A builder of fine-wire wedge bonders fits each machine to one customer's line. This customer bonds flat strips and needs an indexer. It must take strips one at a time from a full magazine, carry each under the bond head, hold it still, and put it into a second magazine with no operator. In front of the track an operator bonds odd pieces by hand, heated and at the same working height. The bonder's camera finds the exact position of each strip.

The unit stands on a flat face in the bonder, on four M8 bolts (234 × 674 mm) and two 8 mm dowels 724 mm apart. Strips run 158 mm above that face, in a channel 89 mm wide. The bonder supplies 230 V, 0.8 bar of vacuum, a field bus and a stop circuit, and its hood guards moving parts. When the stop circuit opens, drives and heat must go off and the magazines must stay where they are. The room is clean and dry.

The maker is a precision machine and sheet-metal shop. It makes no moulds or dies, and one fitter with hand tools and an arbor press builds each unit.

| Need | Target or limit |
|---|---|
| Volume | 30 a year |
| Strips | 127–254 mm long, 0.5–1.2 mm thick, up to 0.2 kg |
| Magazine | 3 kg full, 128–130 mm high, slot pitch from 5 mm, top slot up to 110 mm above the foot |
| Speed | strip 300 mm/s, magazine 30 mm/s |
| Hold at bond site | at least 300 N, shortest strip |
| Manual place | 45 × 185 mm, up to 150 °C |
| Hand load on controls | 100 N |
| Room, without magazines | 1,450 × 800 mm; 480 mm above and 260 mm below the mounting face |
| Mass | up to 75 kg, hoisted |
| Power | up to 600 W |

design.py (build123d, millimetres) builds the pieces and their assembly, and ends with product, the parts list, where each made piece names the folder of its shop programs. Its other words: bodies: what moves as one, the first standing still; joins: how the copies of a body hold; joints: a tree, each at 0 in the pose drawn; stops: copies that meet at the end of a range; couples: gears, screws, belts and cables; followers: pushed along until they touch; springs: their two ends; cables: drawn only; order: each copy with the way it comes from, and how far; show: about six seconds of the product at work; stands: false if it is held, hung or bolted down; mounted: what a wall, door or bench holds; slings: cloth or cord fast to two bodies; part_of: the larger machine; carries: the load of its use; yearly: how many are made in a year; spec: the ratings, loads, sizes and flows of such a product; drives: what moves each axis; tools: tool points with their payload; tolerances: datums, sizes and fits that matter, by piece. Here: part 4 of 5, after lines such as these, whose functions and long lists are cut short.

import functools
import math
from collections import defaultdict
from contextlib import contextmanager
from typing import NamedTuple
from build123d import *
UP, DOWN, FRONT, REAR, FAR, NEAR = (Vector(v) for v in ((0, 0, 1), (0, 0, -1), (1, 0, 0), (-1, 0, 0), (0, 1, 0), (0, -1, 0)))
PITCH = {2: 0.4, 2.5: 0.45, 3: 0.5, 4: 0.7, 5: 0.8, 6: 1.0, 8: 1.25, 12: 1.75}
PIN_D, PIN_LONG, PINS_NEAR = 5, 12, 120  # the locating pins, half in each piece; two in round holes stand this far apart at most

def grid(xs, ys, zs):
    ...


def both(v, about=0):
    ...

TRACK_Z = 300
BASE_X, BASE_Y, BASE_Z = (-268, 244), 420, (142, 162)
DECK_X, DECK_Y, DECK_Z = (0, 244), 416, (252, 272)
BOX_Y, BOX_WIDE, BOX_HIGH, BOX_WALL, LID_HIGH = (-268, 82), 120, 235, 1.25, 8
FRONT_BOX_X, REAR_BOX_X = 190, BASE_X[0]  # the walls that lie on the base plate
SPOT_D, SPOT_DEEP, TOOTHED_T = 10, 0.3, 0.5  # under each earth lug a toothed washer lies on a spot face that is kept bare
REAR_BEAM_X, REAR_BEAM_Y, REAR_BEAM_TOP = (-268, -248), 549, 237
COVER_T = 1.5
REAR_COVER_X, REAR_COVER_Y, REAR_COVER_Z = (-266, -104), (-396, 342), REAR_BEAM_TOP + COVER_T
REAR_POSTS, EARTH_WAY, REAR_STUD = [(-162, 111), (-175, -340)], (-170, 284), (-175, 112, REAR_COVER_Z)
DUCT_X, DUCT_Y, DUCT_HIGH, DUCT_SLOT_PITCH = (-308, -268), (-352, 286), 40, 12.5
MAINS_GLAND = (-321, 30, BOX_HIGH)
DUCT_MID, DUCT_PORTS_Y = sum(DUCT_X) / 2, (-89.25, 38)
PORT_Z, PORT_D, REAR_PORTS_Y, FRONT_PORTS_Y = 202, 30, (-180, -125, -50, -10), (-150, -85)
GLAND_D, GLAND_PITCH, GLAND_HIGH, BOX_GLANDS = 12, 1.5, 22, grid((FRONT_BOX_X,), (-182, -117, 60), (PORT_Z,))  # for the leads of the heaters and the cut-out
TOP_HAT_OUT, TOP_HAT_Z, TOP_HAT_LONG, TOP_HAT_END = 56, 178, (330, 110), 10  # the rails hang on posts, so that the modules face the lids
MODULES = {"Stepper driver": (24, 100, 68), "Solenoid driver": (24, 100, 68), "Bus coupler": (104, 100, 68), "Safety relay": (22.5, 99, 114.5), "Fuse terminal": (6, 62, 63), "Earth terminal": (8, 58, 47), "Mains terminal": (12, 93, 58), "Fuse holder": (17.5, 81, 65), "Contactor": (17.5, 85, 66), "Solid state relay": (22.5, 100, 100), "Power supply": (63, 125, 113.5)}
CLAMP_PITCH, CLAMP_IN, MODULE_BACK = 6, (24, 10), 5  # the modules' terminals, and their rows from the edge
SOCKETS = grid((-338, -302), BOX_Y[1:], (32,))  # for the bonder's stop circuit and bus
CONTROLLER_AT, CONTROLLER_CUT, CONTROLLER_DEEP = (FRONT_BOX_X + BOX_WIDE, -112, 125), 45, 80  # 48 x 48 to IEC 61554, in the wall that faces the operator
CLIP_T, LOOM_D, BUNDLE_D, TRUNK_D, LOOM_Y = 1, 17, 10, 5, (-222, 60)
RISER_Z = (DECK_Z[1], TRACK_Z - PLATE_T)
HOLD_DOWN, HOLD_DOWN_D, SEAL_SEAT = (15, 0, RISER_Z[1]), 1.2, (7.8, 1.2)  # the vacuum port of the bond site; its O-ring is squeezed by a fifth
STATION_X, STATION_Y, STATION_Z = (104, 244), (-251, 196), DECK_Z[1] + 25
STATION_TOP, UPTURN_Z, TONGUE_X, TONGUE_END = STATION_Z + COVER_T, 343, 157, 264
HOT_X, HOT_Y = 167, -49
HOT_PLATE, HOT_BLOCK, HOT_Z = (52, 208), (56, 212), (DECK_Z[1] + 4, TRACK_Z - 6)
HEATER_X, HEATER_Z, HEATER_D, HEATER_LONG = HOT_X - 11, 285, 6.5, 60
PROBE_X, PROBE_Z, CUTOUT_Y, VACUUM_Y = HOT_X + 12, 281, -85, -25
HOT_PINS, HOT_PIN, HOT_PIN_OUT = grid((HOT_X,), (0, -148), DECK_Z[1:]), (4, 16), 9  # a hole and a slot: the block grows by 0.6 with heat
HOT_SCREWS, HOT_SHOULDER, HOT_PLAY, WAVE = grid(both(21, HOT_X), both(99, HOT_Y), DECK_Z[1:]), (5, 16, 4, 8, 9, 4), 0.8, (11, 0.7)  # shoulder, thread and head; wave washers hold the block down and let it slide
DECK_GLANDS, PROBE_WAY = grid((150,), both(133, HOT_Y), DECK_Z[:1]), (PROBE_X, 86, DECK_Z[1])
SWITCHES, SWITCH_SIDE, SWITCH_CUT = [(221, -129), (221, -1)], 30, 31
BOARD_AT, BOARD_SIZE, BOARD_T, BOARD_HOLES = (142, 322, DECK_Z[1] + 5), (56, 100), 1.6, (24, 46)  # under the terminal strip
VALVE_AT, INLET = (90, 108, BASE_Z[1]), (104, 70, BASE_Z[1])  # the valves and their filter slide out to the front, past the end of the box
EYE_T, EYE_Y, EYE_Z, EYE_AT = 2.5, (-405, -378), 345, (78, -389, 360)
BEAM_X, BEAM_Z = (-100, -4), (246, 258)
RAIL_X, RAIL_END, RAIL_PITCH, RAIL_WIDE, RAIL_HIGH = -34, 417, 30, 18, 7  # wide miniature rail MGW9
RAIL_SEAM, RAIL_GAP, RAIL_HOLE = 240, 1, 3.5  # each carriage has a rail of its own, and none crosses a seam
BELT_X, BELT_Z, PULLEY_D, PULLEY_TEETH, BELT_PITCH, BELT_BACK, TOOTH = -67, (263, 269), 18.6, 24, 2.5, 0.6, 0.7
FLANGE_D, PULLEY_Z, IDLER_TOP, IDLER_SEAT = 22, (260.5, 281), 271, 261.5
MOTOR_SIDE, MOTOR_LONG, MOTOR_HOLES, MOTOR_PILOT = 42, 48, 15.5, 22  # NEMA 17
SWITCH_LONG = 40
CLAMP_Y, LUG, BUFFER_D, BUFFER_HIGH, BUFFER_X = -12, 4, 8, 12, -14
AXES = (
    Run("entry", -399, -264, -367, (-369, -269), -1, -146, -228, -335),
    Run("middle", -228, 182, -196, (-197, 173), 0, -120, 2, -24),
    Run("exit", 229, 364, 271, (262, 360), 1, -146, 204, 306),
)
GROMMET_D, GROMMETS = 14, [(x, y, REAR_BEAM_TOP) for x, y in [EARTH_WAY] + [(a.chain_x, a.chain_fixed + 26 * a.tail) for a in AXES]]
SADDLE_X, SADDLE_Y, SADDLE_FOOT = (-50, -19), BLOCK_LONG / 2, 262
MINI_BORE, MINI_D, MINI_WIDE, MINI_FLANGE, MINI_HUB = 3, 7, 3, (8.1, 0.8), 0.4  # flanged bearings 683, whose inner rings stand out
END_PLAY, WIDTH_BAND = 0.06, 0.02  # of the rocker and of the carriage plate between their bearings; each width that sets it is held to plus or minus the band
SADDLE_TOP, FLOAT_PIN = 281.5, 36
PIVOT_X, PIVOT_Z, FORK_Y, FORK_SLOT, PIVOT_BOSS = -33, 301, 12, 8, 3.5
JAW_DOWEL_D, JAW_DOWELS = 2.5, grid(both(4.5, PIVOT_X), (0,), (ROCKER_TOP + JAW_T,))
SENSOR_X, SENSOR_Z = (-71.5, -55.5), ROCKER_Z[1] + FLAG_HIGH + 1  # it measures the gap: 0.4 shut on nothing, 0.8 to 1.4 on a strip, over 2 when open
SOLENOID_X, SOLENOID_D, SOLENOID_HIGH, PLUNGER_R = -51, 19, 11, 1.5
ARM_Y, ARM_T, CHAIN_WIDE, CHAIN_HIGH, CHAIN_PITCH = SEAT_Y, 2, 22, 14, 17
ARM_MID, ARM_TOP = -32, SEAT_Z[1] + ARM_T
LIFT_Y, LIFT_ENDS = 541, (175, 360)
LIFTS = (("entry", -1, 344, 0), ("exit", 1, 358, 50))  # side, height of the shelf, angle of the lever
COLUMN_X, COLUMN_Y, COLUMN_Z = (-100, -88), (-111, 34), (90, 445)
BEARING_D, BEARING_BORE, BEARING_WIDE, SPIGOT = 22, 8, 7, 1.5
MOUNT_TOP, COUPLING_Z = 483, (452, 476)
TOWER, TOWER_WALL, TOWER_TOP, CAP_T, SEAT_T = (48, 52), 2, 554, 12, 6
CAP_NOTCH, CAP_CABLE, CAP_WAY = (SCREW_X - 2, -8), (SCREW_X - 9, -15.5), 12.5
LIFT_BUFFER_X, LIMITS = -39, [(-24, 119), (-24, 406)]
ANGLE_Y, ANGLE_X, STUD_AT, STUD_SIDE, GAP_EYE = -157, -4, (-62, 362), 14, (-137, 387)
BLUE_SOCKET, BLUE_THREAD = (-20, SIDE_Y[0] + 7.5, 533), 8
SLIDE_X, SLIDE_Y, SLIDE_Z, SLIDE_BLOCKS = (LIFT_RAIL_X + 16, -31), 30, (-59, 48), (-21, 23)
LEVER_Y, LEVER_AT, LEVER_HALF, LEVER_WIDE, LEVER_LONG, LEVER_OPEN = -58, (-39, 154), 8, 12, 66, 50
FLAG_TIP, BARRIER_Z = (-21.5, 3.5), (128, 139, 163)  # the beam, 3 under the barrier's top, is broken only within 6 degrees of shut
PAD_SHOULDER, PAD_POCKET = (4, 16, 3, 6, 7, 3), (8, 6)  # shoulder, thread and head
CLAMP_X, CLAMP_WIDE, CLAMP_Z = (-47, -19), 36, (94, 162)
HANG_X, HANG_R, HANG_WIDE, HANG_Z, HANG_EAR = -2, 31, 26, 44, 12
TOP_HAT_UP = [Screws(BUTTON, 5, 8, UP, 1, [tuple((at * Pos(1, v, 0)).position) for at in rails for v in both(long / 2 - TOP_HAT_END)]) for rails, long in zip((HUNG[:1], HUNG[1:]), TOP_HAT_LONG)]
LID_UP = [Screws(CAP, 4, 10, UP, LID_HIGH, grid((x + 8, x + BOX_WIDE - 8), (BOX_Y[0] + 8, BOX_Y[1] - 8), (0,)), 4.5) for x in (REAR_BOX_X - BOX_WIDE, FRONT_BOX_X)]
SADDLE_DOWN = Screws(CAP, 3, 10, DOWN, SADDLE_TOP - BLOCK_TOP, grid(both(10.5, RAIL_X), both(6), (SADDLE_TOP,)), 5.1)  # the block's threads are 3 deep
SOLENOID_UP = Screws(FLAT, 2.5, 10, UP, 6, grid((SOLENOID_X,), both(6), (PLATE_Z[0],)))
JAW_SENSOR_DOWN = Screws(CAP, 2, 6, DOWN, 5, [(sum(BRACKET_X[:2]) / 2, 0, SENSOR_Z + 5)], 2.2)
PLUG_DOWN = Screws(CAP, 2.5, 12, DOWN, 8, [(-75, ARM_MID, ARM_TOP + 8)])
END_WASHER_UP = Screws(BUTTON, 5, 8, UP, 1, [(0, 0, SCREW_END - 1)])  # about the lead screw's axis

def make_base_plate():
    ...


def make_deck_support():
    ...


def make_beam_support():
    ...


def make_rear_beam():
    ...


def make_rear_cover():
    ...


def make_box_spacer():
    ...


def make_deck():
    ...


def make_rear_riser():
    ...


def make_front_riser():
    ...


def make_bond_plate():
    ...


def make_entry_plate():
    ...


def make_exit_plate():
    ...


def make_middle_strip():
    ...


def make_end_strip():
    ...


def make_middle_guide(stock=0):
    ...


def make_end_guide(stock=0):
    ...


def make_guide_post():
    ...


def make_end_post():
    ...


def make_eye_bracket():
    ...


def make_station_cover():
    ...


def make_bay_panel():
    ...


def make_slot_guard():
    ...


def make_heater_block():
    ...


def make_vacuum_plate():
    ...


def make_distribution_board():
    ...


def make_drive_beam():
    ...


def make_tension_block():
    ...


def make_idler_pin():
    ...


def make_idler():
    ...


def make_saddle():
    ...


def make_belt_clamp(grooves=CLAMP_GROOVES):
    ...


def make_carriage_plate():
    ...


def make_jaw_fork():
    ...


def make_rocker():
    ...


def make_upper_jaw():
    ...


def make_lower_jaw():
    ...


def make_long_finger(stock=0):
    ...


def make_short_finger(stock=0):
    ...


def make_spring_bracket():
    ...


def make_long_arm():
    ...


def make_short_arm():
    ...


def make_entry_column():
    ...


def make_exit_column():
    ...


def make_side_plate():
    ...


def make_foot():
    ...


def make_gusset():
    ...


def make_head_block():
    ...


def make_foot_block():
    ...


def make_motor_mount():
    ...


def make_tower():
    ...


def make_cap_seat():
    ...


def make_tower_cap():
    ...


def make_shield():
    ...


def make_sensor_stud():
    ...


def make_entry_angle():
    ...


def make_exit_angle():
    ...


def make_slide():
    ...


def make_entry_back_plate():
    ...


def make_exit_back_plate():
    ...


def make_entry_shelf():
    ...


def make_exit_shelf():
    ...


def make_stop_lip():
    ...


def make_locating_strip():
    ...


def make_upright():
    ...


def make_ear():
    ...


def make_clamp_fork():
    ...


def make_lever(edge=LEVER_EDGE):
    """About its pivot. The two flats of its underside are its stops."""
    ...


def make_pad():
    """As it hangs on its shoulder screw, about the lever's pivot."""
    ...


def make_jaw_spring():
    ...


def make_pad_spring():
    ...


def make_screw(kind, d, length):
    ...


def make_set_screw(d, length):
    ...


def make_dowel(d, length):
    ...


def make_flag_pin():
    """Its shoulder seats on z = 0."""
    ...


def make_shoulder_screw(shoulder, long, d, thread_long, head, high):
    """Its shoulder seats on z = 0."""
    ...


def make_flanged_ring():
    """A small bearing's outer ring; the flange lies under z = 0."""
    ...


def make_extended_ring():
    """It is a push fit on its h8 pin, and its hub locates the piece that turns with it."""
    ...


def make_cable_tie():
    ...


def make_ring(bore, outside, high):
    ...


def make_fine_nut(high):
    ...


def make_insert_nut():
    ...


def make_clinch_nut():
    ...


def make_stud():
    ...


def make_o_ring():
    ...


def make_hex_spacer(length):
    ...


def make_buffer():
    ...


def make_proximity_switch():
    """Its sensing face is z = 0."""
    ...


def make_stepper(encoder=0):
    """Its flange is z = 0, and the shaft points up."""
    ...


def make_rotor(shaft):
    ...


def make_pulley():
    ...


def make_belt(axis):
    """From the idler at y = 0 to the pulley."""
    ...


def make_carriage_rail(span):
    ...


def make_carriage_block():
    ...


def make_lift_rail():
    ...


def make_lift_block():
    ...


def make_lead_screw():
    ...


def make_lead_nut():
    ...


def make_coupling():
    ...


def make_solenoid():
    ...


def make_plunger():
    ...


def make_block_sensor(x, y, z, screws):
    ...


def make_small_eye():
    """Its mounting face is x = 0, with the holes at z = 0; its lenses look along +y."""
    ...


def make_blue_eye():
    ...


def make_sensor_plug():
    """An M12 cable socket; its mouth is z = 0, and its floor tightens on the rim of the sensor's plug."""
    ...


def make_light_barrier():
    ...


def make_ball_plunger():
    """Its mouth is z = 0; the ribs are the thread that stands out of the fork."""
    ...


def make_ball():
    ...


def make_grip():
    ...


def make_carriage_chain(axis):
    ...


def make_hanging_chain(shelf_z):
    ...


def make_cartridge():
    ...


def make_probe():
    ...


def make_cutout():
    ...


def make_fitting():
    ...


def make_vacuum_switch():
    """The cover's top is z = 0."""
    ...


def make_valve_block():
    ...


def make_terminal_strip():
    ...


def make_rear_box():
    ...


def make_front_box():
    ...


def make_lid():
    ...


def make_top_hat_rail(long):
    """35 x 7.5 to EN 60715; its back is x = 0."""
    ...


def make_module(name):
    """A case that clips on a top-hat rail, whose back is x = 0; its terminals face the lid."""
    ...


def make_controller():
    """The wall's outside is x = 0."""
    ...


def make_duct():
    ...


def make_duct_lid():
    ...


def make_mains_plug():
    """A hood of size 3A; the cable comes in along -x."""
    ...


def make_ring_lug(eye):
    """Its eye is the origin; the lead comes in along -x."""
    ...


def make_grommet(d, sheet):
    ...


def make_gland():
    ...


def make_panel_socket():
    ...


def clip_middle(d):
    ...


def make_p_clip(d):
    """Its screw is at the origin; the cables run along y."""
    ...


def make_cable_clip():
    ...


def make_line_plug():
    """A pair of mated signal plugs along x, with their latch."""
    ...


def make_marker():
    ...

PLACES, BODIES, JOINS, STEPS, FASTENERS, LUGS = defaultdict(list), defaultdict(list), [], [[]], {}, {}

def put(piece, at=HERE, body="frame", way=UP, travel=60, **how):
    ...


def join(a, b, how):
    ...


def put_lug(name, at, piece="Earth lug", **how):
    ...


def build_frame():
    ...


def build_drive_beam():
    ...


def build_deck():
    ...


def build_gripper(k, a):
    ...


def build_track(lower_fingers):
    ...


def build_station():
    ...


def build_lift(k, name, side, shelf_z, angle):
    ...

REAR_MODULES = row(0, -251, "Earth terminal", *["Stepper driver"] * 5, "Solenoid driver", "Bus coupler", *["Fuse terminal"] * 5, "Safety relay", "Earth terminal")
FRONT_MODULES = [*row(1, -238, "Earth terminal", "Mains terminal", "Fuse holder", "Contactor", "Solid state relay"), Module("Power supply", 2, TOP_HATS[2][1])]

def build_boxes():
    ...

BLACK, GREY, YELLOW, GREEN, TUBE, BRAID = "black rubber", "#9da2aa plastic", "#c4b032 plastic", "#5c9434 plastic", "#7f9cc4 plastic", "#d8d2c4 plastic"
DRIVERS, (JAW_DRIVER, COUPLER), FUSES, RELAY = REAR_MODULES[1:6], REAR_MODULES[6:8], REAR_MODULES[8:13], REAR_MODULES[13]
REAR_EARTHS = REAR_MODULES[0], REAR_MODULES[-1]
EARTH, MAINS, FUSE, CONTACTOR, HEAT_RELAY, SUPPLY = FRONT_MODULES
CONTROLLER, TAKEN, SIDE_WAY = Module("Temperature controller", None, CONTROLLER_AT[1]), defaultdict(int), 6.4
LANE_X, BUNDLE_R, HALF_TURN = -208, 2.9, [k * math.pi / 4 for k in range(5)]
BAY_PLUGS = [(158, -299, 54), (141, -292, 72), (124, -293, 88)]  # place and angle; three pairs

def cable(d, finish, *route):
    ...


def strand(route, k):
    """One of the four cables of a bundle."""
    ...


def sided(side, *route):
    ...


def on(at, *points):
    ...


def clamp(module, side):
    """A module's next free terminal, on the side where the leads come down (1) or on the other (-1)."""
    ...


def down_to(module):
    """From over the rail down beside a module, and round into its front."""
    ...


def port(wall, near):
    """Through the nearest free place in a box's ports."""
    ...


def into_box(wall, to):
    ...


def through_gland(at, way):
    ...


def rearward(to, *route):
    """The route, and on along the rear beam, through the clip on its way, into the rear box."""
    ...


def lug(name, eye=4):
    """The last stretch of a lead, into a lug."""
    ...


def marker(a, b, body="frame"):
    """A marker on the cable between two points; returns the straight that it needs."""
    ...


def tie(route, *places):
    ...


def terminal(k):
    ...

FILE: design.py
def wire_grippers():
    upper, lower = ARM_TOP + CHAIN_HIGH / 2, REAR_COVER_Z + CHAIN_HIGH / 2
    for a, driver in zip(AXES, DRIVERS[1:]):
        carriage, gripper, x, s, plug = f"{a.name} carriage", f"{a.name} gripper", a.chain_x, a.tail, both(15, PLUG_DOWN.faces[0][0])

        def carried(*route, body=carriage):
            return [(u, a.at + v, z, body) for u, v, z in route]

        cable(5, BLACK, *rearward(driver, (BELT_X - MOTOR_SIDE / 2, a.pulley, PORT_Z), (-125, a.pulley, PORT_Z), (-190, a.pulley - math.copysign(abs(a.pulley - LOOM_Y[a.pulley > 0]) / 6, a.pulley), PORT_Z)))
        cable(3, BLACK, *rearward(COUPLER, (BUFFER_X, a.home, SADDLE_FOOT - 1 - SWITCH_LONG), (BUFFER_X - 6, a.home, 200), (-50, a.home, 182), (-130, a.home, 182), (-198, a.home - 12 * s, 186)))
        for z in (294, 296.5):
            cable(1.6, BLACK, *carried((SOLENOID_X, -SOLENOID_D / 2, z), body=gripper), *carried((-48, -21, z + 2), (-52, ARM_MID + 3, z + 1), (plug[1], ARM_MID + 1, z)))
        cable(2, BLACK, *carried((SENSOR_X[0], 0, SENSOR_Z + 2.5), (-80, -7, 321), body=gripper), *carried((-73, -18, 312), (-42, -20, 305), (-36, -30, 302), (-47, ARM_MID - 3, 298), (plug[1], ARM_MID - 2, 296)))
        radius, middle = (upper - lower) / 2, (upper + lower) / 2
        bend = [(x, a.chain_bend + 8 * s, upper), *[(x, a.chain_bend - s * radius * math.sin(t), middle + radius * math.cos(t)) for t in HALF_TURN], (x, a.chain_bend + 8 * s, lower)]
        down = [(x, a.chain_fixed + s * v, z) for v, z in ((-10, lower), (-4, lower), (10, lower + 1), (25, 238), (27, 222), (10, 206))]
        tag = marker((plug[0] - 2, a.at + ARM_MID, 295), (plug[0] - 18, a.at + ARM_MID, 296), carriage)
        turn = [(x + 11, ARM_MID + s, upper + 1)] * (x + 11 < plug[0] - 30) + [(x, ARM_MID - 12 * s, upper), (x, ARM_MID - 18 * s, upper)]
        cable(4, GREY, *rearward(JAW_DRIVER, *carried((plug[0], ARM_MID, 295)), *tag[1:], *carried(*turn), *bend, *down, (-192, a.chain_fixed - 55 * s, PORT_Z)))
    x, y, z = EYE_AT[0] - 5.5, EYE_AT[1], EYE_AT[2] - 31
    cable(3, BLACK, *rearward(COUPLER, (x, y, z), (x + 1, y + 11, 316), *marker((85, -361, 314), (103, -361, 313)), (116, -372, 306), (119, -390, 294), (112, -413, 274), (107, -417, 240), (85, -408, 205), (20, -386, 192), (-130, -380, 194), (-205, -320, 198)))


def wire_lifts():
    x, y, z = on(PLACES["Bundle clip"][1], clip_middle(BUNDLE_D))[0]
    low = [(-106, 410, 177), (-85, 400, 173), (x - 30, y, z), (x - 6, y, z), (x + 6, y, z), (108, y, z + 1), (118, y, z + 1), (128, y, z + 1), (182, 399, 170), (203, 397, 178), (211, 393, 200), (211, 393, 250), (211, 393, 266), (206, 395, 279), (195, 395, 284)]
    bays = {-1: [(178, 398, 281), (152, 387, 279), (135, 362, 279), (129, 338, 279)], 1: [(185, 385, 286)]}
    tops = {-1: [(-95, -544, 567), (-92, -505, 564), (-86, -462, 546), (-88, -436, 520), (-106, -432, 460)], 1: [(-99, 524, 559), (-114, 523, 534), (-121, 520, 470), (-115, 505, 400)]}
    for (name, side, shelf_z, _), driver in zip(LIFTS, DRIVERS[::4]):
        lift, y = f"{name} lift", side * LIFT_Y
        for d, v in ((4.2, -2.3), (3.6, 2.3)):
            x, at = CAP_CABLE[0], y + CAP_CABLE[1] + v
            out = [(x, at, MOUNT_TOP + MOTOR_LONG), (x, at, 550), (x - 4.4, at, 560.6), (x - 15, at, 565)]
            top = [(u + v * (side < 0), w + v * (side > 0), z) for u, w, z in tops[side]]
            if side > 0 > v:
                top[2:2] = marker((-116, 520, 526), (-118, 519, 510))
            cable(d, BLACK, *rearward(driver, *out, *top, *sided(side, (-113 + v, 470, 300), (-116 + v, 462, 228), (-160 + v, 440, 196), (-218 + v, 350, PORT_Z))))
        for v, z in LIMITS:
            tail, w = SLIDE_X[0] - 1 - SWITCH_LONG, LIFT_Y + v
            cable(3, BLACK, *rearward(COUPLER, *sided(side, (tail, w, z), (tail - 16, w - 10, z), (-120, 484, (2 * z + 190) / 3), (-126, 468, (z + 800) / 6 + 10), (-175, 430, 182), (-226, 340, 190))))
        drop, rise = [(-111, 428, 285), (-112, 428, 205)], [(-116, 462, 130), (-115, 436, 170)]
        x, w, z = BLUE_SOCKET[0] - 36, LIFT_Y + BLUE_SOCKET[1], BLUE_SOCKET[2]
        blue = sided(side, (x, w, z), (x - 13, w - 1, z - 4), (-76, 414.5, 460), (-76, 414.5, 440), (-76, 414.5, 426), (-79, 414, 405), (-94, 412, 375), (-110, 422, 335), *drop)
        w = LIFT_Y + GAP_EYE[0]
        gap = sided(side, (ANGLE_X + 5.5, w, GAP_EYE[1] - 31), (-3, w, 344), (-18, w + 2, 337), (-95, 412, 333), (-113, 420, 312), *drop)
        blue[2:2] = marker(*sided(side, (-76, 423, 518), (-80, 419, 503)))
        gap[3:3] = marker(*sided(side, (-52, 409.5, 338), (-70, 410.5, 337)))
        w, back = LIFT_Y + LEVER_Y, HANG_X - 2 * HANG_R
        carried = [(u, v, shelf_z + z, lift) for u, v, z in ((-57, w, BARRIER_Z[0]), (-53, w, 85), (-39, w, 30), (-36, w + 3, -10), (-20, w + 27, -24), (-6, LIFT_Y - 6, -28), (HANG_X, LIFT_Y, -42), (HANG_X, LIFT_Y, -60))]
        bend = [(HANG_X - HANG_R + HANG_R * math.cos(t), LIFT_Y, HANG_Z - HANG_R * math.sin(t)) for t in HALF_TURN]
        barrier = sided(side, *carried, (HANG_X, LIFT_Y, HANG_Z + 30), *bend, (back, LIFT_Y - 1, 62), (back - 2, LIFT_Y - 12, 76), (-82, 503, 79), (-108, 482, 86), *rise)
        bundle = sided(side, *low, *bays[side])
        tie(bundle, 6, 8, *((16, 17) if side < 0 else (14,)))
        for k, head in enumerate((blue, gap, barrier)):
            if side > 0:
                cable(3.8, BLACK, *head, *strand(bundle, k), *marker((178 + 8.5 * k, 361, 287), (178 + 8.5 * k, 343, 286)), *terminal(7 - k))
                continue
            u, v, turn = BAY_PLUGS[k]
            plug = Pos(u, v, DECK_Z[1]) * Rot(0, 0, turn)
            put("Line plug", plug, travel=110)
            cable(3.8, BLACK, *head, *strand(bundle, k), *marker(*on(plug, (-34, 0, 6), (-18, 0, 4.5))), *on(plug, (-15, 0, 4)))
            lane = 129 - 4.5 * k
            cable(3.8, BLACK, *on(plug, (15, 0, 4)), *marker(*on(plug, (20, 0, 5), (38, 0, 7))), (lane + 2, -225, 284), (lane, -180, 285), (lane, -150, 285), (lane, 110, 285), (lane, 145, 285), (lane + 28, 196, 285), (lane + 52, 250, 284), *terminal(3 - k))
        tail = {-1: [(116, -331, 276), (112, -312, 276)], 1: [(203, 397, 276)]}[side]
        cable(3.4, GREEN, *lug(f"{name} bundle")[::-1], *strand(bundle, 3)[3:12 if side > 0 else None], *tail, *lug(f"{name} bay"))

def wire_station():
    # The 230 V leads are sheathed, and gripped by a gland at the deck and at the box
    inside = ([], [(228, 52, PORT_Z), (262, 10, 210), (276, -90, 212)])
    for s, deck, wall, way in zip((-1, 1), DECK_GLANDS, BOX_GLANDS[::2], inside):
        (x, y, z), end = deck, HOT_Y + s * (HOT_BLOCK[1] / 2 + 4)
        lead = [(HEATER_X, end, HEATER_Z), (HEATER_X - 2, end + 13 * s, HEATER_Z - 2), (x + 0.5, y - 1.5 * s, DECK_Z[1]), *through_gland(deck, UP)[::-1]]
        cable(5, BRAID, *lead, (x + 4, (y + wall[1]) / 2, PORT_Z + 8), *through_gland(wall, FRONT), *way, *down_to(HEAT_RELAY))
    cable(5, BRAID, (HOT_X + 4, CUTOUT_Y, HOT_Z[0] - 12), (HOT_X, CUTOUT_Y - 3, 246), (146, -100, 224), (149, -114, 206), *through_gland(BOX_GLANDS[1], FRONT), (250, -124, PORT_Z + 4), *down_to(CONTACTOR))
    cable(2.6, GREEN, *lug("heater")[::-1], (147, -102, 260), (140, -112, 225), *into_box(FRONT_BOX_X, EARTH))  # 1.5 mm2, insulated with PTFE for 260 C
    cable(3, GREEN, *lug("base to mains")[::-1], (156, -60, 178), (146, -95, 196), *into_box(FRONT_BOX_X, EARTH))
    cable(3, GREEN, *lug("station cover")[::-1], (208, 180, 291), (192, 178, 288), (192, 140, 284), (207, 95, 279), *lug("deck to cover"))
    y = HOT_Y + HOT_BLOCK[1] / 2 + 8
    cable(3, BRAID, (PROBE_X, y, PROBE_Z), (PROBE_X, y + 14, PROBE_Z - 3), (*PROBE_WAY[:2], 262), (*PROBE_WAY[:2], 250), (170, 60, 228), (150, -30, PORT_Z), *into_box(FRONT_BOX_X, CONTROLLER))
    x, y, z = VALVE_AT
    # Vacuum: from the bonder by the fittings in the base plate and the filter to the two valves; one feeds the heated plate, one the track; each has its switch. The tubes are PFA
    cable(4, TUBE, (x + 14, INLET[1], z + 14), (x + 14, INLET[1], z + 56), (x + 14, (y + INLET[1]) / 2, z + 75), (x + 14, y, z + 56))
    cable(4, TUBE, (x - 34, y, z + 8), (34, y - 6, 173), (18, y - 40, 182), (HOLD_DOWN[0], 14, 208), (*HOLD_DOWN[:2], 240), (*HOLD_DOWN[:2], RISER_Z[0] - 14))
    cable(4, TUBE, (HOT_X, VACUUM_Y, HOT_Z[0] - 14), (HOT_X - 4, VACUUM_Y + 4, 235), (152, 20, 190), (142, y - 12, z + 9), (x + 34, y - 8, z + 8))
    for k, (u, v) in enumerate(SWITCHES):
        cable(4, TUBE, (u, v, STATION_TOP - 34), (u - 3, v, 251), (u - 15, v, 243), (182, v + 4, 240), (158, v + 30, 205), (150, y - 10 + 8 * k, z + 12), (x + 34, y + 8 * k, z + 8))
        cable(3, BLACK, *rearward(COUPLER, (u, v - 9, STATION_TOP - 24), (u - 2, v - 9, 253), (u - 15, v - 10, 243), (170, v - 14, 238), (100, v / 2 - 30, 215), (-120, -50, PORT_Z)))
    cable(4, BLACK, *rearward(COUPLER, (x - 12, y - 24, z + 34), (x - 24, y - 42, z + 38), (0, 36, 210), (-140, 20, PORT_Z)))
    x, y, z = BOARD_AT[0] - 7, BOARD_AT[1] - BOARD_SIZE[1] / 2, BOARD_AT[2] + 6
    cable(5, GREY, *rearward(COUPLER, (x, y, z), (x - 1, 246, z - 3), *on(PLACES["Trunk clip"][0] * Pos(clip_middle(TRUNK_D)), (-1, 13, 0.4), (0, 5, 0), (0, -5, 0)), (156, 182, 276), (172, 160, 268), (170, 148, 238), (140, 144, 214), (20, 138, 214), (-140, 52, PORT_Z)))
    cable(3, YELLOW, *lug("deck")[::-1], (208, 262, 279), (190, 262, 291), (186, 228, 289), (190, 190, 280), (196, 150, 250), (172, 90, 200), (145, -40, 180), *lug("base to deck"))


def jumper(a, b):
    """A link that hangs between two modules, under all that lie between them."""
    p, q = (Vector(*on(m.at, clamp(m, -1))) for m in (a, b))
    between = [m for m in REAR_MODULES + FRONT_MODULES if bool(m.rail) == bool(a.rail) and min(a.y, b.y) <= m.y <= max(a.y, b.y)]
    low, span = TOP_HAT_Z - MODULE_BACK - max(MODULES[m.piece][2] for m in between) - 4, Vector(q.X - p.X, q.Y - p.Y)
    r = min(span.length / 2, 16)
    way, u, v = span.normalized() * r, Vector(p.X, p.Y, low), Vector(q.X, q.Y, low)
    count = max(1, round((span.length - 2 * r) / r))
    bottom = [u + way + (span - way * 2) * k / count for k in range(count + 1)] if span.length > 2 * r + 4 else [(u + v) / 2]
    cable(2.2, BLACK, *map(tuple, (p, *[u + UP * 3] * (p.Z - low > 8), u, *[w + DOWN * r for w in bottom], v, *[v + UP * 3] * (q.Z - low > 8), q)))


def wire_supply():
    branches = [(DRIVERS[0], DRIVERS[4]), DRIVERS[1:4], (JAW_DRIVER,), (COUPLER,), (COUPLER,)]
    for line in [(RELAY, fuse, *loads) for fuse, loads in zip(FUSES, branches)] + [(EARTH, MAINS, FUSE, CONTACTOR, HEAT_RELAY), (FUSE, SUPPLY), (MAINS, SUPPLY)]:
        for a, b in zip(line, line[1:]):
            jumper(a, b)
    (x, y, z), back = on(HEAT_RELAY.at, clamp(HEAT_RELAY, -1))[0], CONTROLLER_AT[0] - CONTROLLER_DEEP
    cable(3, BLACK, (x, y, z), (x - 2, y + 8, z - 14), (x - 6, y + 28, z - 6), (x - 6, CONTROLLER.y - 16, 98), (back, CONTROLLER.y - 14, 112))
    for d, finish, front, rear in ((6, BLACK, SUPPLY, RELAY), (3, BLACK, CONTACTOR, RELAY), (4, GREY, CONTROLLER, COUPLER)):
        cable(d, finish, *rearward(rear, *into_box(FRONT_BOX_X, front)[::-1], (0, -90, PORT_Z)))
    for name, module in (("rear", REAR_EARTHS[0]), ("front", EARTH)):
        x, y, z = on(module.at, clamp(module, -1))[0]
        cable(3, GREEN, *lug(f"{name} box lid")[::-1], (x, -215, 18), (x, -248, 50), (x, y, z - 30), (x, y, z))
    for (x, y, z), module in zip(SOCKETS, (RELAY, COUPLER)):
        u, v, w = on(module.at, clamp(module, 1 if module == RELAY else -1))[0]
        cable(4, GREY, (x, y - 8, z), *[(u, v + 40, z)] * (v < 0), (u, v + 6, z + 6), (u, v, z + 20), (u, v, w))
    plug = Pos(-110, 151, REAR_COVER_Z + 13.5) * Rot(0, 0, -8)
    join(put("Mains plug", plug, travel=100), "Rear cover-1", "rests")
    x, y, z = MAINS_GLAND
    through = port(REAR_BOX_X, y)[::-1]
    inside = [(x, y, z + 26), (x, y, z + 16), (x, y, z), (x, y, z - 8), (x + 6, y - 12, 208), *through, (-150, -40, 196), (60, -130, 196)]
    cable(7, GREY, *on(plug, (-66, 0, 0), (-80, 0, 3)), (-222, 152, 282), (-262, 124, 296), (-304, 82, 298), (x, y + 12, 284), *inside, *into_box(FRONT_BOX_X, MAINS))
    top, slot = BOX_HIGH + DUCT_HIGH, DUCT_PORTS_Y[0]
    join(put_lug("large bond", Pos(42, -124, TRACK_Z) * Rot(0, 0, -26), "Large lug", travel=100), "Bond plate-1", "rests")
    cable(5, BLACK, *down_to(REAR_EARTHS[0])[:0:-1], (-352, -228, 206), (-315, -150, 218), (DUCT_MID - 2, slot - 14, 220), (DUCT_MID, slot, 236), (-308, slot, 255), (-324, -72, 268), (-313, -33, 284), (-291, 20, 284), (-279, 50, 288), (-299, 66, 294), (-313, 43, 301), (-288, 22, 299), (-243, 17, 294), (-192, 13, 292), (-140, 40, 300), (-88, 2, 322), (-36, -58, 338), (-8, -94, 334), *lug("large bond", 8))
    join(put_lug("small bond", Pos(-286, -24, top) * Rot(0, 0, 190), travel=100), "Duct lid-1", "rests")
    cable(3, YELLOW, *lug("small bond")[::-1], (-216, -8, 282), (-167, 11, 288), (-143, 34, 292), (-128, 76, 296), (-117, 129, 296), (-116, 204, 284), (-120, 280, 268), (-118, 345, 245), (-114, 366, 205), *lug("base to bonder"))
    cable(3, YELLOW, *down_to(REAR_EARTHS[1])[:0:-1], (-348, 52, 204), (-312, 44, 210), (DUCT_MID - 4, DUCT_PORTS_Y[1], 218), (DUCT_MID, DUCT_PORTS_Y[1] + 2, 234), (DUCT_MID, 66, 250), (DUCT_MID, 100, 251), (DUCT_MID, DUCT_Y[1], 248), (-276, 322, 252), (-258, 328, 270), (-224, 300, 300), (-190, 284, 314), (-171, 281, 298), (*EARTH_WAY, 255), (*EARTH_WAY, 225), (-156, 256, 192), (-118, 180, 172), *lug("base to duct"))
    cable(3, GREEN, *lug("rear cover")[::-1], (-160, 172, 200), *lug("base to cover"))
    cable(3, GREEN, *lug("exit lift")[::-1], (-134, 390, 290), (-170, 390, 288), (-208, 415, 290), (-228, 464, 290), (-234, 528, 278), (-232, 572, 240), (-196, 580, 202), (-153, 541, 194), (-140, 470, 182), *lug("base to lift"))
    cable(3, GREEN, *lug("entry lift")[::-1], (-17, -412, 194), *lug("base to entry lift"))


def build():
    build_frame()
    build_drive_beam()
    build_deck()
    build_track([build_gripper(k, axis) for k, axis in enumerate(AXES, 1)])
    build_station()
    for k, lift in enumerate(LIFTS, 1):
        build_lift(k, *lift)
    build_boxes()
    wire_supply()
    wire_grippers()
    wire_lifts()
    wire_station()


def copies(piece, shape):
    return [at * shape for at in PLACES[piece]]


def screws(piece):
    return copies(piece, make_screw(*FASTENERS[piece]))


build()

if __name__ == "__main__":
    assembly = Compound(children=[
        *copies("Base plate", make_base_plate()),  # Base plate
        *copies("Deck support", make_deck_support()),  # Deck support
        *copies("Beam support", make_beam_support()),  # Beam support
        *copies("Rear beam", make_rear_beam()),  # Rear beam
        *copies("Deck", make_deck()),  # Deck
        *copies("Rear riser", make_rear_riser()),  # Rear riser
        *copies("Front riser", make_front_riser()),  # Front riser
        *copies("Guide post", make_guide_post()),  # Guide post
        *copies("End post", make_end_post()),  # End post
        *copies("Drive beam", make_drive_beam()),  # Drive beam
        *copies("Tension block", make_tension_block()),  # Tension block
        *copies("Idler", make_idler()),  # Idler
        *copies("Saddle", make_saddle()),  # Saddle
        *copies("Belt clamp", make_belt_clamp()),  # Belt clamp
        *copies("Carriage plate", make_carriage_plate()),  # Carriage plate
        *copies("Jaw fork", make_jaw_fork()),  # Jaw fork
        *copies("Rocker", make_rocker()),  # Rocker
        *copies("Spring bracket", make_spring_bracket()),  # Spring bracket
        *copies("Entry column", make_entry_column()),  # Entry column
        *copies("Exit column", make_exit_column()),  # Exit column
        *copies("Side plate", make_side_plate()),  # Side plate
        *copies("Foot", make_foot()),  # Foot
        *copies("Gusset", make_gusset()),  # Gusset
        *copies("Head block", make_head_block()),  # Head block
        *copies("Foot block", make_foot_block()),  # Foot block
        *copies("Motor mount", make_motor_mount()),  # Motor mount
        *copies("Cap seat", make_cap_seat()),  # Cap seat
        *copies("Tower cap", make_tower_cap()),  # Tower cap
        *copies("Sensor stud", make_sensor_stud()),  # Sensor stud
        *copies("Slide", make_slide()),  # Slide
        *copies("Entry back plate", make_entry_back_plate()),  # Entry back plate
        *copies("Exit back plate", make_exit_back_plate()),  # Exit back plate
        *copies("Entry shelf", make_entry_shelf()),  # Entry shelf
        *copies("Exit shelf", make_exit_shelf()),  # Exit shelf
        *copies("Box spacer", make_box_spacer()),  # Box spacer
        *copies("Tower", make_tower()),  # Tower
        *copies("Stop lip", make_stop_lip()),  # Stop lip
        *copies("Rear cover", make_rear_cover()),  # Rear cover
        *copies("Eye bracket", make_eye_bracket()),  # Eye bracket
        *copies("Station cover", make_station_cover()),  # Station cover
        *copies("Bay panel", make_bay_panel()),  # Bay panel
        *copies("Slot guard", make_slot_guard()),  # Slot guard
        *copies("Long arm", make_long_arm()),  # Long arm
        *copies("Short arm", make_short_arm()),  # Short arm
        *copies("Shield", make_shield()),  # Shield
        *copies("Entry angle", make_entry_angle()),  # Entry angle
        *copies("Exit angle", make_exit_angle()),  # Exit angle
        *copies("Ear", make_ear()),  # Ear
        *copies("Bond plate", make_bond_plate()),  # Bond plate
        *copies("Entry plate", make_entry_plate()),  # Entry plate
        *copies("Exit plate", make_exit_plate()),  # Exit plate
        *copies("Lower jaw", make_lower_jaw()),  # Lower jaw
        *copies("Middle strip", make_middle_strip()),  # Middle strip
        *copies("End strip", make_end_strip()),  # End strip
        *copies("Middle guide", make_middle_guide()),  # Middle guide
        *copies("End guide", make_end_guide()),  # End guide
        *copies("Idler pin", make_idler_pin()),  # Idler pin
        *copies("Lever", make_lever()),  # Lever
        *copies("Clamp fork", make_clamp_fork()),  # Clamp fork
        *copies("Upper jaw", make_upper_jaw()),  # Upper jaw
        *copies("Heater block", make_heater_block()),  # Heater block
        *copies("Vacuum plate", make_vacuum_plate()),  # Vacuum plate
        *copies("Long finger", make_long_finger()),  # Long finger
        *copies("Short finger", make_short_finger()),  # Short finger
        *copies("Locating strip", make_locating_strip()),  # Locating strip
        *copies("Pad", make_pad()),  # Pad
        *copies("Upright", make_upright()),  # Upright
        *copies("Distribution board", make_distribution_board()),  # Distribution board
        *copies("Jaw spring", make_jaw_spring()),  # Jaw spring
        *copies("Pad spring", make_pad_spring()),  # Pad spring
        *copies("Long spacer", make_hex_spacer(REAR_BEAM_TOP - BASE_Z[1])),  # Long spacer
        *copies("Short spacer", make_hex_spacer(STATION_Z - DECK_Z[1])),  # Short spacer
        *copies("Board spacer", make_ring(3.2, 6, BOARD_AT[2] - DECK_Z[1])),  # Board spacer
        *copies("Ceramic spacer", make_ring(5.3, 10, HOT_Z[0] - DECK_Z[1])),  # Ceramic spacer
        *copies("Valve block", make_valve_block()),  # Valve block
        *copies("Carriage rail", make_carriage_rail(both(RAIL_SEAM - RAIL_GAP / 2))),  # Carriage rail
        *copies("End rail", make_carriage_rail((RAIL_SEAM + RAIL_GAP / 2, RAIL_END))),  # End rail
        *copies("Carriage block", make_carriage_block()),  # Carriage block
        *copies("Carriage motor", make_stepper()),  # Carriage motor
        *copies("Carriage rotor", make_rotor(PULLEY_Z[1] - BEAM_Z[0])),  # Carriage rotor
        *copies("Lift motor", make_stepper(14)),  # Lift motor
        *copies("Lift rotor", make_rotor(20)),  # Lift rotor
        *copies("Bearing 695 inner ring", make_ring(5, 7.6, 4)),  # Bearing 695 inner ring
        *copies("Bearing 695 outer ring", make_ring(7.8, 13, 4)),  # Bearing 695 outer ring
        *copies("Bearing 608 inner ring", make_ring(BEARING_BORE, 12.5, BEARING_WIDE)),  # Bearing 608 inner ring
        *copies("Bearing 608 outer ring", make_ring(12.7, BEARING_D, BEARING_WIDE)),  # Bearing 608 outer ring
        *copies("Bearing 708 inner ring", make_ring(BEARING_BORE, 13.2, BEARING_WIDE)),  # Bearing 708 inner ring
        *copies("Bearing 708 outer ring", make_ring(13.3, BEARING_D, BEARING_WIDE)),  # Bearing 708 outer ring
        *copies("Bearing 683 inner ring", make_extended_ring()),  # Bearing 683 inner ring
        *copies("Bearing 683 outer ring", make_flanged_ring()),  # Bearing 683 outer ring
        *copies("Washer", make_ring(3.2, 7, 0.5)),  # Washer
        *copies("End washer", make_ring(5.3, 10, END_WASHER_UP.grip)),  # End washer
        *copies("Wave washer", make_ring(5.3, 10, 0.5)),  # Wave washer
        *copies("Toothed washer", make_ring(4.3, 8, TOOTHED_T)),  # Toothed washer
        *copies("Station screw", make_shoulder_screw(*HOT_SHOULDER)),  # Station screw
        *copies("Pad screw", make_shoulder_screw(*PAD_SHOULDER)),  # Pad screw
        *copies("Pulley", make_pulley()),  # Pulley
        *copies("Short belt", make_belt(AXES[0])),  # Short belt
        *copies("Long belt", make_belt(AXES[1])),  # Long belt
        *copies("Set screw M2.5x4", make_set_screw(2.5, 4)),  # Set screw M2.5x4
        *copies("Set screw M3x6", make_set_screw(3, 6)),  # Set screw M3x6
        *copies("Set screw M3x12", make_set_screw(3, 12)),  # Set screw M3x12
        *copies("Set screw M5x6", make_set_screw(5, 6)),  # Set screw M5x6
        *copies("Proximity switch", make_proximity_switch()),  # Proximity switch
        *copies("Lock nut", make_fine_nut(4)),  # Lock nut
        *copies("Spindle nut", make_fine_nut(6)),  # Spindle nut
        *copies("Insert nut", make_insert_nut()),  # Insert nut
        *copies("Clinch nut", make_clinch_nut()),  # Clinch nut
        *copies("Earth stud", make_stud()),  # Earth stud
        *copies("O-ring", make_o_ring()),  # O-ring
        *copies("Flag pin", make_flag_pin()),  # Flag pin
        *copies("Bundle clip", make_p_clip(BUNDLE_D)),  # Bundle clip
        *copies("Loom clip", make_p_clip(LOOM_D)),  # Loom clip
        *copies("Trunk clip", make_p_clip(TRUNK_D)),  # Trunk clip
        *copies("Bare lug", make_ring_lug(4)),  # Bare lug
        *copies("Mains terminal", make_module("Mains terminal")),  # Mains terminal
        *copies("Port grommet", make_grommet(PORT_D, BOX_WALL)),  # Port grommet
        *copies("Panel socket", make_panel_socket()),  # Panel socket
        *copies("Buffer", make_buffer()),  # Buffer
        *copies("Solenoid", make_solenoid()),  # Solenoid
        *copies("Solenoid plunger", make_plunger()),  # Solenoid plunger
        *copies("Jaw pin", make_dowel(MINI_BORE, 2 * FORK_Y - 2)),  # Jaw pin
        *copies("Float pin", make_dowel(MINI_BORE, FLOAT_PIN)),  # Float pin
        *copies("Jaw dowel", make_dowel(JAW_DOWEL_D, 8)),  # Jaw dowel
        *copies("Pad dowel", make_dowel(3, 20)),  # Pad dowel
        *copies("Station dowel", make_dowel(*HOT_PIN)),  # Station dowel
        *copies("Locating pin", make_dowel(PIN_D, PIN_LONG)),  # Locating pin
        *copies("Short dowel", make_dowel(3, 10)),  # Short dowel
        *copies("Long dowel", make_dowel(3, 12)),  # Long dowel
        *copies("Lever pin", make_dowel(5, CLAMP_WIDE)),  # Lever pin
        *copies("Handle rod", make_dowel(8, 50)),  # Handle rod
        *copies("Grip", make_grip()),  # Grip
        *copies("Ball plunger", make_ball_plunger()),  # Ball plunger
        *copies("Plunger ball", make_ball()),  # Plunger ball
        *copies("Jaw sensor", make_block_sensor(SENSOR_X, both(4), (SENSOR_Z, SENSOR_Z + 5), JAW_SENSOR_DOWN)),  # Jaw sensor
        *copies("Line plug", make_line_plug()),  # Line plug
        *copies("Entry chain", make_carriage_chain(AXES[0])),  # Entry chain
        *copies("Middle chain", make_carriage_chain(AXES[1])),  # Middle chain
        *copies("Exit chain", make_carriage_chain(AXES[2])),  # Exit chain
        *copies("Entry lift chain", make_hanging_chain(LIFTS[0][2])),  # Entry lift chain
        *copies("Exit lift chain", make_hanging_chain(LIFTS[1][2])),  # Exit lift chain
        *copies("Small eye", make_small_eye()),  # Small eye
        *copies("Blue eye", make_blue_eye()),  # Blue eye
        *copies("Sensor plug", make_sensor_plug()),  # Sensor plug
        *copies("Light barrier", make_light_barrier()),  # Light barrier
        *copies("Cable clip", make_cable_clip()),  # Cable clip
        *copies("Cartridge heater", make_cartridge()),  # Cartridge heater
        *copies("Thermocouple", make_probe()),  # Thermocouple
        *copies("Thermal cutout", make_cutout()),  # Thermal cutout
        *copies("Vacuum fitting", make_fitting()),  # Vacuum fitting
        *copies("Vacuum switch", make_vacuum_switch()),  # Vacuum switch
        *copies("Terminal strip", make_terminal_strip()),  # Terminal strip
        *copies("Earth lug", make_ring_lug(4)),  # Earth lug
        *copies("Large lug", make_ring_lug(8)),  # Large lug
        *copies("Mains plug", make_mains_plug()),  # Mains plug
        *copies("Marker", make_marker()),  # Marker
        *copies("Cable tie", make_cable_tie()),  # Cable tie
        *copies("Earth terminal", make_module("Earth terminal")),  # Earth terminal
        *copies("Cable bush", make_ring(CAP_WAY - 1.6, CAP_WAY + 0.4, SEAT_T + 2)),  # Cable bush
        *copies("Grommet", make_grommet(GROMMET_D, COVER_T)),  # Grommet
        *copies("Power supply", make_module("Power supply")),  # Power supply
        *copies("Lift rail", make_lift_rail()),  # Lift rail
        *copies("Lift block", make_lift_block()),  # Lift block
        *copies("Lead screw", make_lead_screw()),  # Lead screw
        *copies("Lead nut", make_lead_nut()),  # Lead nut
        *copies("Coupling", make_coupling()),  # Coupling
        *copies("Rear box", make_rear_box()),  # Rear box
        *copies("Front box", make_front_box()),  # Front box
        *copies("Box lid", make_lid()),  # Box lid
        *copies("Top hat rail", make_top_hat_rail(TOP_HAT_LONG[0])),  # Top hat rail
        *copies("Short rail", make_top_hat_rail(TOP_HAT_LONG[1])),  # Short rail
        *copies("Stepper driver", make_module("Stepper driver")),  # Stepper driver
        *copies("Safety relay", make_module("Safety relay")),  # Safety relay
        *copies("Bus coupler", make_module("Bus coupler")),  # Bus coupler
        *copies("Fuse holder", make_module("Fuse holder")),  # Fuse holder
        *copies("Solid state relay", make_module("Solid state relay")),  # Solid state relay
        *copies("Solenoid driver", make_module("Solenoid driver")),  # Solenoid driver
        *copies("Fuse terminal", make_module("Fuse terminal")),  # Fuse terminal
        *copies("Contactor", make_module("Contactor")),  # Contactor
        *copies("Temperature controller", make_controller()),  # Temperature controller
        *copies("Gland", make_gland()),  # Gland
        *copies("Duct", make_duct()),  # Duct
        *copies("Duct lid", make_duct_lid()),  # Duct lid
        *screws("Countersunk screw M2x6"),  # Countersunk screw M2x6
        *screws("Countersunk screw M2x10"),  # Countersunk screw M2x10
        *screws("Countersunk screw M2.5x10"),  # Countersunk screw M2.5x10
        *screws("Countersunk screw M3x8"),  # Countersunk screw M3x8
        *screws("Countersunk screw M3x10"),  # Countersunk screw M3x10
        *screws("Countersunk screw M3x12"),  # Countersunk screw M3x12
        *screws("Countersunk screw M4x16"),  # Countersunk screw M4x16
        *screws("Cap screw M2x6"),  # Cap screw M2x6
        *screws("Cap screw M2.5x6"),  # Cap screw M2.5x6
        *screws("Cap screw M2.5x8"),  # Cap screw M2.5x8
        *screws("Cap screw M2.5x10"),  # Cap screw M2.5x10
        *screws("Cap screw M2.5x12"),  # Cap screw M2.5x12
        *screws("Cap screw M2.5x14"),  # Cap screw M2.5x14
        *screws("Cap screw M2.5x20"),  # Cap screw M2.5x20
        *screws("Cap screw M3x6"),  # Cap screw M3x6
        *screws("Cap screw M3x8"),  # Cap screw M3x8
        *screws("Cap screw M3x10"),  # Cap screw M3x10
        *screws("Cap screw M3x12"),  # Cap screw M3x12
        *screws("Cap screw M3x14"),  # Cap screw M3x14
        *screws("Cap screw M3x16"),  # Cap screw M3x16
        *screws("Cap screw M3x25"),  # Cap screw M3x25
        *screws("Cap screw M3x60"),  # Cap screw M3x60
        *screws("Cap screw M4x10"),  # Cap screw M4x10
        *screws("Cap screw M4x12"),  # Cap screw M4x12
        *screws("Cap screw M4x16"),  # Cap screw M4x16
        *screws("Cap screw M4x20"),  # Cap screw M4x20
        *screws("Cap screw M4x25"),  # Cap screw M4x25
        *screws("Cap screw M5x10"),  # Cap screw M5x10
        *screws("Cap screw M5x16"),  # Cap screw M5x16
        *screws("Cap screw M5x20"),  # Cap screw M5x20
        *screws("Cap screw M5x25"),  # Cap screw M5x25
        *screws("Cap screw M5x30"),  # Cap screw M5x30
        *screws("Cap screw M6x25"),  # Cap screw M6x25
        *screws("Cap screw M6x30"),  # Cap screw M6x30
        *screws("Button screw M3x6"),  # Button screw M3x6
        *screws("Button screw M3x8"),  # Button screw M3x8
        *screws("Button screw M3x12"),  # Button screw M3x12
        *screws("Button screw M3x14"),  # Button screw M3x14
        *screws("Button screw M3x20"),  # Button screw M3x20
        *screws("Button screw M4x8"),  # Button screw M4x8
        *screws("Button screw M4x10"),  # Button screw M4x10
        *screws("Button screw M5x8"),  # Button screw M5x8
        *screws("Button screw M5x12"),  # Button screw M5x12
    ])

ALUMINIUM, STAINLESS, ANODISED = "aluminium 6061-T6", "stainless steel 304", "aluminium"


def made(piece, material, finish, **more):
    return {piece: {"folder": piece.lower().replace(" ", "_"), "material": material, "finish": finish, **more}}


def bought(name, finish=None, **more):
    return {"bought": name, **({"finish": finish} if finish else {}), **more}


def thread(male, d, start, end, pitch=None):
    return {"male": male, "d": d, "pitch": pitch or PITCH[d], "from": tuple(start), "to": tuple(end)}


def taps(d, points, way, depth, start=0):
    return [thread(False, d, Vector(p) + way * start, Vector(p) + way * (start + depth)) for p in points]


def limit_threads(side):
    return [thread(False, 8, (COLUMN_X[0], side * y, z), (COLUMN_X[1], side * y, z), 1) for y, z in LIMITS]


def box_threads(k):
    return taps(4, LID_UP[k].faces, UP, 8, LID_HIGH) + taps(5, TOP_HAT_UP[k].faces, UP, 8, TOP_HAT_UP[k].grip)


def spacer_threads(length):
    return [thread(True, 4, (0, 0, 0), (0, 0, -8)), *taps(4, [(0, 0, length)], DOWN, 10)]


def held_width(seat, x, z, bore, y, half):
    """The width between two faces that a pivot's bearings lie against: the near face is the third datum, after the seat and the bore."""
    near, far = ((x + bore / 2 + 1, s * half, z) for s in (-1, 1))
    return {"datums": [seat, (x + bore / 2, -y, z), near], "features": [{"at": far, "place": WIDTH_BAND}]}


product = {
    "name": "Magazine-to-magazine indexer for a wedge bonder",
    "yearly": 30,
    "pieces": {
        **made("Base plate", ALUMINIUM, ANODISED),
        **made("Deck support", ALUMINIUM, ANODISED),
        **made("Beam support", ALUMINIUM, ANODISED),
        **made("Rear beam", ALUMINIUM, ANODISED),
        **made("Deck", ALUMINIUM, ANODISED, threads=[thread(False, GLAND_D, at, Vector(at) + UP * 20, GLAND_PITCH) for at in DECK_GLANDS]),
        **made("Rear riser", ALUMINIUM, ANODISED),
        **made("Front riser", ALUMINIUM, ANODISED),
        **made("Guide post", ALUMINIUM, ANODISED),
        **made("End post", ALUMINIUM, ANODISED),
        **made("Drive beam", ALUMINIUM, ANODISED, threads=[thread(False, 8, (BUFFER_X, a.home, BEAM_Z[0]), (BUFFER_X, a.home, BEAM_Z[1]), 1) for a in AXES]),
        **made("Tension block", ALUMINIUM, ANODISED),
        **made("Idler", ALUMINIUM, ANODISED),
        **made("Saddle", ALUMINIUM, ANODISED),
        **made("Belt clamp", ALUMINIUM, ANODISED),
        **made("Carriage plate", ALUMINIUM, ANODISED),
        **made("Jaw fork", ALUMINIUM, ANODISED),
        **made("Rocker", ALUMINIUM, ANODISED),
        **made("Spring bracket", ALUMINIUM, ANODISED),
        **made("Entry column", ALUMINIUM, ANODISED, threads=limit_threads(-1)),
        **made("Exit column", ALUMINIUM, ANODISED, threads=limit_threads(1)),
        **made("Side plate", ALUMINIUM, ANODISED),
        **made("Foot", ALUMINIUM, ANODISED),
        **made("Gusset", ALUMINIUM, ANODISED),
        **made("Head block", ALUMINIUM, ANODISED),
        **made("Foot block", ALUMINIUM, ANODISED),
        **made("Motor mount", ALUMINIUM, ANODISED),
        **made("Cap seat", ALUMINIUM, ANODISED),
        **made("Tower cap", ALUMINIUM, ANODISED),
        **made("Sensor stud", ALUMINIUM, ANODISED),
        **made("Slide", ALUMINIUM, ANODISED),
        **made("Entry back plate", ALUMINIUM, ANODISED),
        **made("Exit back plate", ALUMINIUM, ANODISED),
        **made("Entry shelf", ALUMINIUM, ANODISED),
        **made("Exit shelf", ALUMINIUM, ANODISED),
        **made("Box spacer", ALUMINIUM, ANODISED),
        **made("Tower", "aluminium 6063-T6", ANODISED),
        **made("Stop lip", STAINLESS, "stainless steel"),
        **made("Rear cover", STAINLESS, "stainless steel"),
        **made("Eye bracket", STAINLESS, "stainless steel"),
        **made("Station cover", STAINLESS, "stainless steel"),
        **made("Bay panel", STAINLESS, "stainless steel"),
        **made("Slot guard", STAINLESS, "stainless steel"),
        **made("Long arm", STAINLESS, "stainless steel"),
        **made("Short arm", STAINLESS, "stainless steel"),
        **made("Shield", STAINLESS, "stainless steel"),

        **made("Entry angle", STAINLESS, "stainless steel"),
        **made("Exit angle", STAINLESS, "stainless steel"),
        **made("Ear", STAINLESS, "stainless steel"),
        **made("Bond plate", STAINLESS, "stainless steel"),
        **made("Entry plate", STAINLESS, "stainless steel"),
        **made("Exit plate", STAINLESS, "stainless steel"),
        **made("Lower jaw", STAINLESS, "stainless steel"),
        **made("Middle strip", STAINLESS, "stainless steel"),
        **made("End strip", STAINLESS, "stainless steel"),
        **made("Middle guide", STAINLESS, "stainless steel"),
        **made("End guide", STAINLESS, "stainless steel"),
        **made("Idler pin", "stainless steel 303", "stainless steel"),
        **made("Lever", "stainless steel 303", "stainless steel"),
        **made("Clamp fork", "stainless steel 303", "stainless steel"),
        **made("Upper jaw", "stainless steel 303", "stainless steel"),
        **made("Heater block", ALUMINIUM, "nickel"),
        **made("Vacuum plate", ALUMINIUM, "nickel"),
        **made("Long finger", "tool steel O1", "nickel"),
        **made("Short finger", "tool steel O1", "nickel"),
        **made("Locating strip", "acetal (POM)", "black plastic"),
        **made("Pad", "acetal (POM)", "black plastic"),
        **made("Upright", "acetal (POM)", "dark grey plastic"),
        **made("Distribution board", "FR4", "green plastic"),
        **made("Jaw spring", "spring steel", "steel"),
        **made("Pad spring", "spring steel", "steel"),
        "Long spacer": bought("hexagon spacer M4 x 75, male and female", "steel", grams=22, material="steel", threads=spacer_threads(REAR_BEAM_TOP - BASE_Z[1])),
        "Short spacer": bought("hexagon spacer M4 x 25, male and female", "steel", grams=8, material="steel", threads=spacer_threads(STATION_Z - DECK_Z[1])),
        "Board spacer": bought("spacer sleeve 6 x 3.2 x 5", "white plastic", grams=0.2, material="PA6"),
        "Ceramic spacer": bought("steatite spacer 10 x 5.3 x 4", "white ceramic", grams=0.7, material="ceramic"),
        "Valve block": bought("vacuum manifold with two 3/2 valves 24 V 1 W and filter", "grey plastic", grams=170),
        "Carriage rail": bought("linear guide MGW9, matched set of one rail 479 and two rails 176.5, with three blocks", "steel", grams=436, material="steel"),
        "End rail": bought("linear guide MGW9, matched set of one rail 479 and two rails 176.5, with three blocks", "steel", grams=161, material="steel"),
        "Carriage block": bought("linear guide MGW9, matched set of one rail 479 and two rails 176.5, with three blocks", "steel", grams=40, material="steel", threads=taps(3, SADDLE_DOWN.faces, DOWN, 3.2, SADDLE_DOWN.grip)),
        "Carriage motor": bought("stepper motor NEMA 17 x 48, 0.44 N m, 1.7 A, shaft 35", "black paint", grams=270, threads=taps(3, grid(both(MOTOR_HOLES), both(MOTOR_HOLES), (0,)), DOWN, 4.5)),
        "Carriage rotor": bought("stepper motor NEMA 17 x 48, 0.44 N m, 1.7 A, shaft 35", "steel", grams=80, material="steel"),
        "Lift motor": bought("stepper motor NEMA 17 x 48, 0.44 N m, 1.7 A, with encoder", "black paint", grams=300, threads=taps(3, grid(both(MOTOR_HOLES), both(MOTOR_HOLES), (0,)), DOWN, 4.5)),
        "Lift rotor": bought("stepper motor NEMA 17 x 48, 0.44 N m, 1.7 A, with encoder", "steel", grams=80, material="steel"),
        "Bearing 695 inner ring": bought("BEARING 695"),
        "Bearing 695 outer ring": bought("BEARING 695"),
        "Bearing 608 inner ring": bought("BEARING 608"),
        "Bearing 608 outer ring": bought("BEARING 608"),
        "Bearing 708 inner ring": bought("angular contact ball bearing 708, 8 x 22 x 7", "steel", grams=4, material="steel"),
        "Bearing 708 outer ring": bought("angular contact ball bearing 708, 8 x 22 x 7", "steel", grams=8, material="steel"),
        "Bearing 683 inner ring": bought("flanged ball bearing 683, 3 x 7 x 3, shielded, with extended inner ring, radial play 0.003 to 0.008", "steel", grams=0.2, material="steel"),
        "Bearing 683 outer ring": bought("flanged ball bearing 683, 3 x 7 x 3, shielded, with extended inner ring, radial play 0.003 to 0.008", "steel", grams=0.4, material="steel"),
        "Washer": bought("ISO7089 M3"),
        "End washer": bought("ISO7089 M5"),
        "Wave washer": bought("DIN137 M5", "stainless steel"),
        "Toothed washer": bought("serrated lock washer DIN 6798 A 4.3, pressed flat", "stainless steel", grams=0.2, material="stainless steel"),
        "Station screw": bought("shoulder screw 5 x 16, M4", "stainless steel", grams=5, material="stainless steel", threads=[thread(True, 4, (0, 0, 0), (0, 0, -HOT_SHOULDER[3]))]),
        "Pad screw": bought("shoulder screw 4 x 16, M3", "stainless steel", grams=2.7, material="stainless steel", threads=[thread(True, 3, (0, 0, 0), (0, 0, -PAD_SHOULDER[3]))]),
        "Pulley": bought("timing pulley T2.5, 24 teeth, bore 5", "aluminium", grams=14, material="aluminium", threads=taps(3, [(2.5, 0, 275)], FRONT, 6)),
        "Short belt": bought("timing belt T2.5 x 330 x 6", "black rubber", grams=3, material="rubber CR"),
        "Long belt": bought("timing belt T2.5 x 880 x 6", "black rubber", grams=8, material="rubber CR"),
        "Set screw M2.5x4": bought("ISO4026 M2.5x4"),
        "Set screw M3x6": bought("ISO4026 M3x6"),
        "Set screw M3x12": bought("ISO4026 M3x12"),
        "Set screw M5x6": bought("ISO4026 M5x6"),
        "Proximity switch": bought("inductive proximity switch M8 x 1 for all metals, range 2, 24 V", "steel", grams=12, material="steel", threads=[thread(True, 8, (0, 0, 0), (0, 0, 4 - SWITCH_LONG), 1)]),
        "Lock nut": bought("ISO4035 M8x1"),
        "Spindle nut": bought("bearing lock nut M8 x 1 with locking insert", "steel", grams=4, material="steel", threads=[thread(False, 8, (0, 0, 0), (0, 0, 6), 1)]),
        "Insert nut": bought("ISO10511 M4"),
        "Clinch nut": bought("CLINCH M2.5", "stainless steel", material="precipitation hardened stainless steel"),  # the grade for sheet of 304, which it must cut into
        "Earth stud": bought("STUD M4x8", "stainless steel", material="precipitation hardened stainless steel"),
        "O-ring": bought("ORING 5x1.5"),
        "Flag pin": bought("stepped locating pin, head 6 x 12, shank 3 m6 x 6", "steel", grams=3, material="steel"),
        "Bundle clip": bought("P-clip for 10", "black plastic", grams=1, material="PA6"),
        "Loom clip": bought("P-clip for 17", "black plastic", grams=1.5, material="PA6"),
        "Trunk clip": bought("P-clip for 5", "black plastic", grams=0.6, material="PA6"),
        "Bare lug": bought("nickel ring lug M4, without sleeve", "nickel", grams=1, material="copper"),
        "Mains terminal": bought("terminal for top-hat rail, three tiers, 2.5 mm2", "grey plastic", grams=30, material="PA6"),
        "Port grommet": bought("rubber grommet for a hole of 30 in sheet of 1.25", "black rubber", grams=1.2, material="rubber EPDM"),
        "Panel socket": bought("panel socket M12, 5 poles, with thread M16 x 1.5", "nickel", grams=16, material="brass", threads=[thread(True, 16, (0, 0, 0), (0, 0, -8), 1.5)]),
        "Buffer": bought("stopper pin 8 x 12 with stud M4, steel core 4 of class 8.8, in a bonded buffer of polyurethane 90 Shore A", "black rubber", grams=2, threads=[thread(True, 4, (0, 0, 0), (0, 0, -6))]),
        "Solenoid": bought("push solenoid 19 x 11, 24 V 18 W at 25% duty", "#6b6152 paint", grams=18, material="steel", threads=taps(2.5, SOLENOID_UP.faces, UP, 5, SOLENOID_UP.grip)),
        "Solenoid plunger": bought("push solenoid 19 x 11, 24 V 18 W at 25% duty", "steel", grams=2, material="steel"),
        "Jaw pin": bought("dowel pin 3 h8 x 22 to ISO 2338", "steel", grams=1.2, material="steel"),
        "Float pin": bought("dowel pin 3 h8 x 36 to ISO 2338", "steel", grams=2, material="steel"),
        "Jaw dowel": bought("ISO2338 2.5x8"),
        "Pad dowel": bought("ISO2338 3x20"),
        "Station dowel": bought("ISO2338 4x16", "stainless steel"),
        "Locating pin": bought("ISO2338 5x12"),
        "Short dowel": bought("ISO2338 3x10"),
        "Long dowel": bought("ISO2338 3x12"),
        "Lever pin": bought("ISO2338 5x36"),
        "Handle rod": bought("ISO2338 8x50", "stainless steel"),
        "Grip": bought("tapered push-on handle 18 x 38, bore 8, with tolerance ring", "#d42a20 plastic", grams=14, material="PA6"),
        "Ball plunger": bought("ball spring plunger M8 x 31, 40 N", "stainless steel", grams=8, material="steel", threads=[thread(True, 8, (0, 0, 0), (0, 0, 13))]),
        "Plunger ball": bought("ball spring plunger M8 x 31, 40 N", "steel", grams=0.4, material="steel"),
        "Jaw sensor": bought("inductive distance sensor 16 x 8 x 5, flush, 0 to 2 mm, analogue output, 24 V", "black plastic", grams=2),
        "Line plug": bought("signal plug and socket, 6 poles", "black plastic", grams=4),
        "Entry chain": bought("cable chain 22 x 14, 21 links", "black plastic", grams=40, material="PA6"),
        "Middle chain": bought("cable chain 22 x 14, 20 links", "black plastic", grams=38, material="PA6"),
        "Exit chain": bought("cable chain 22 x 14, 13 links", "black plastic", grams=34, material="PA6"),
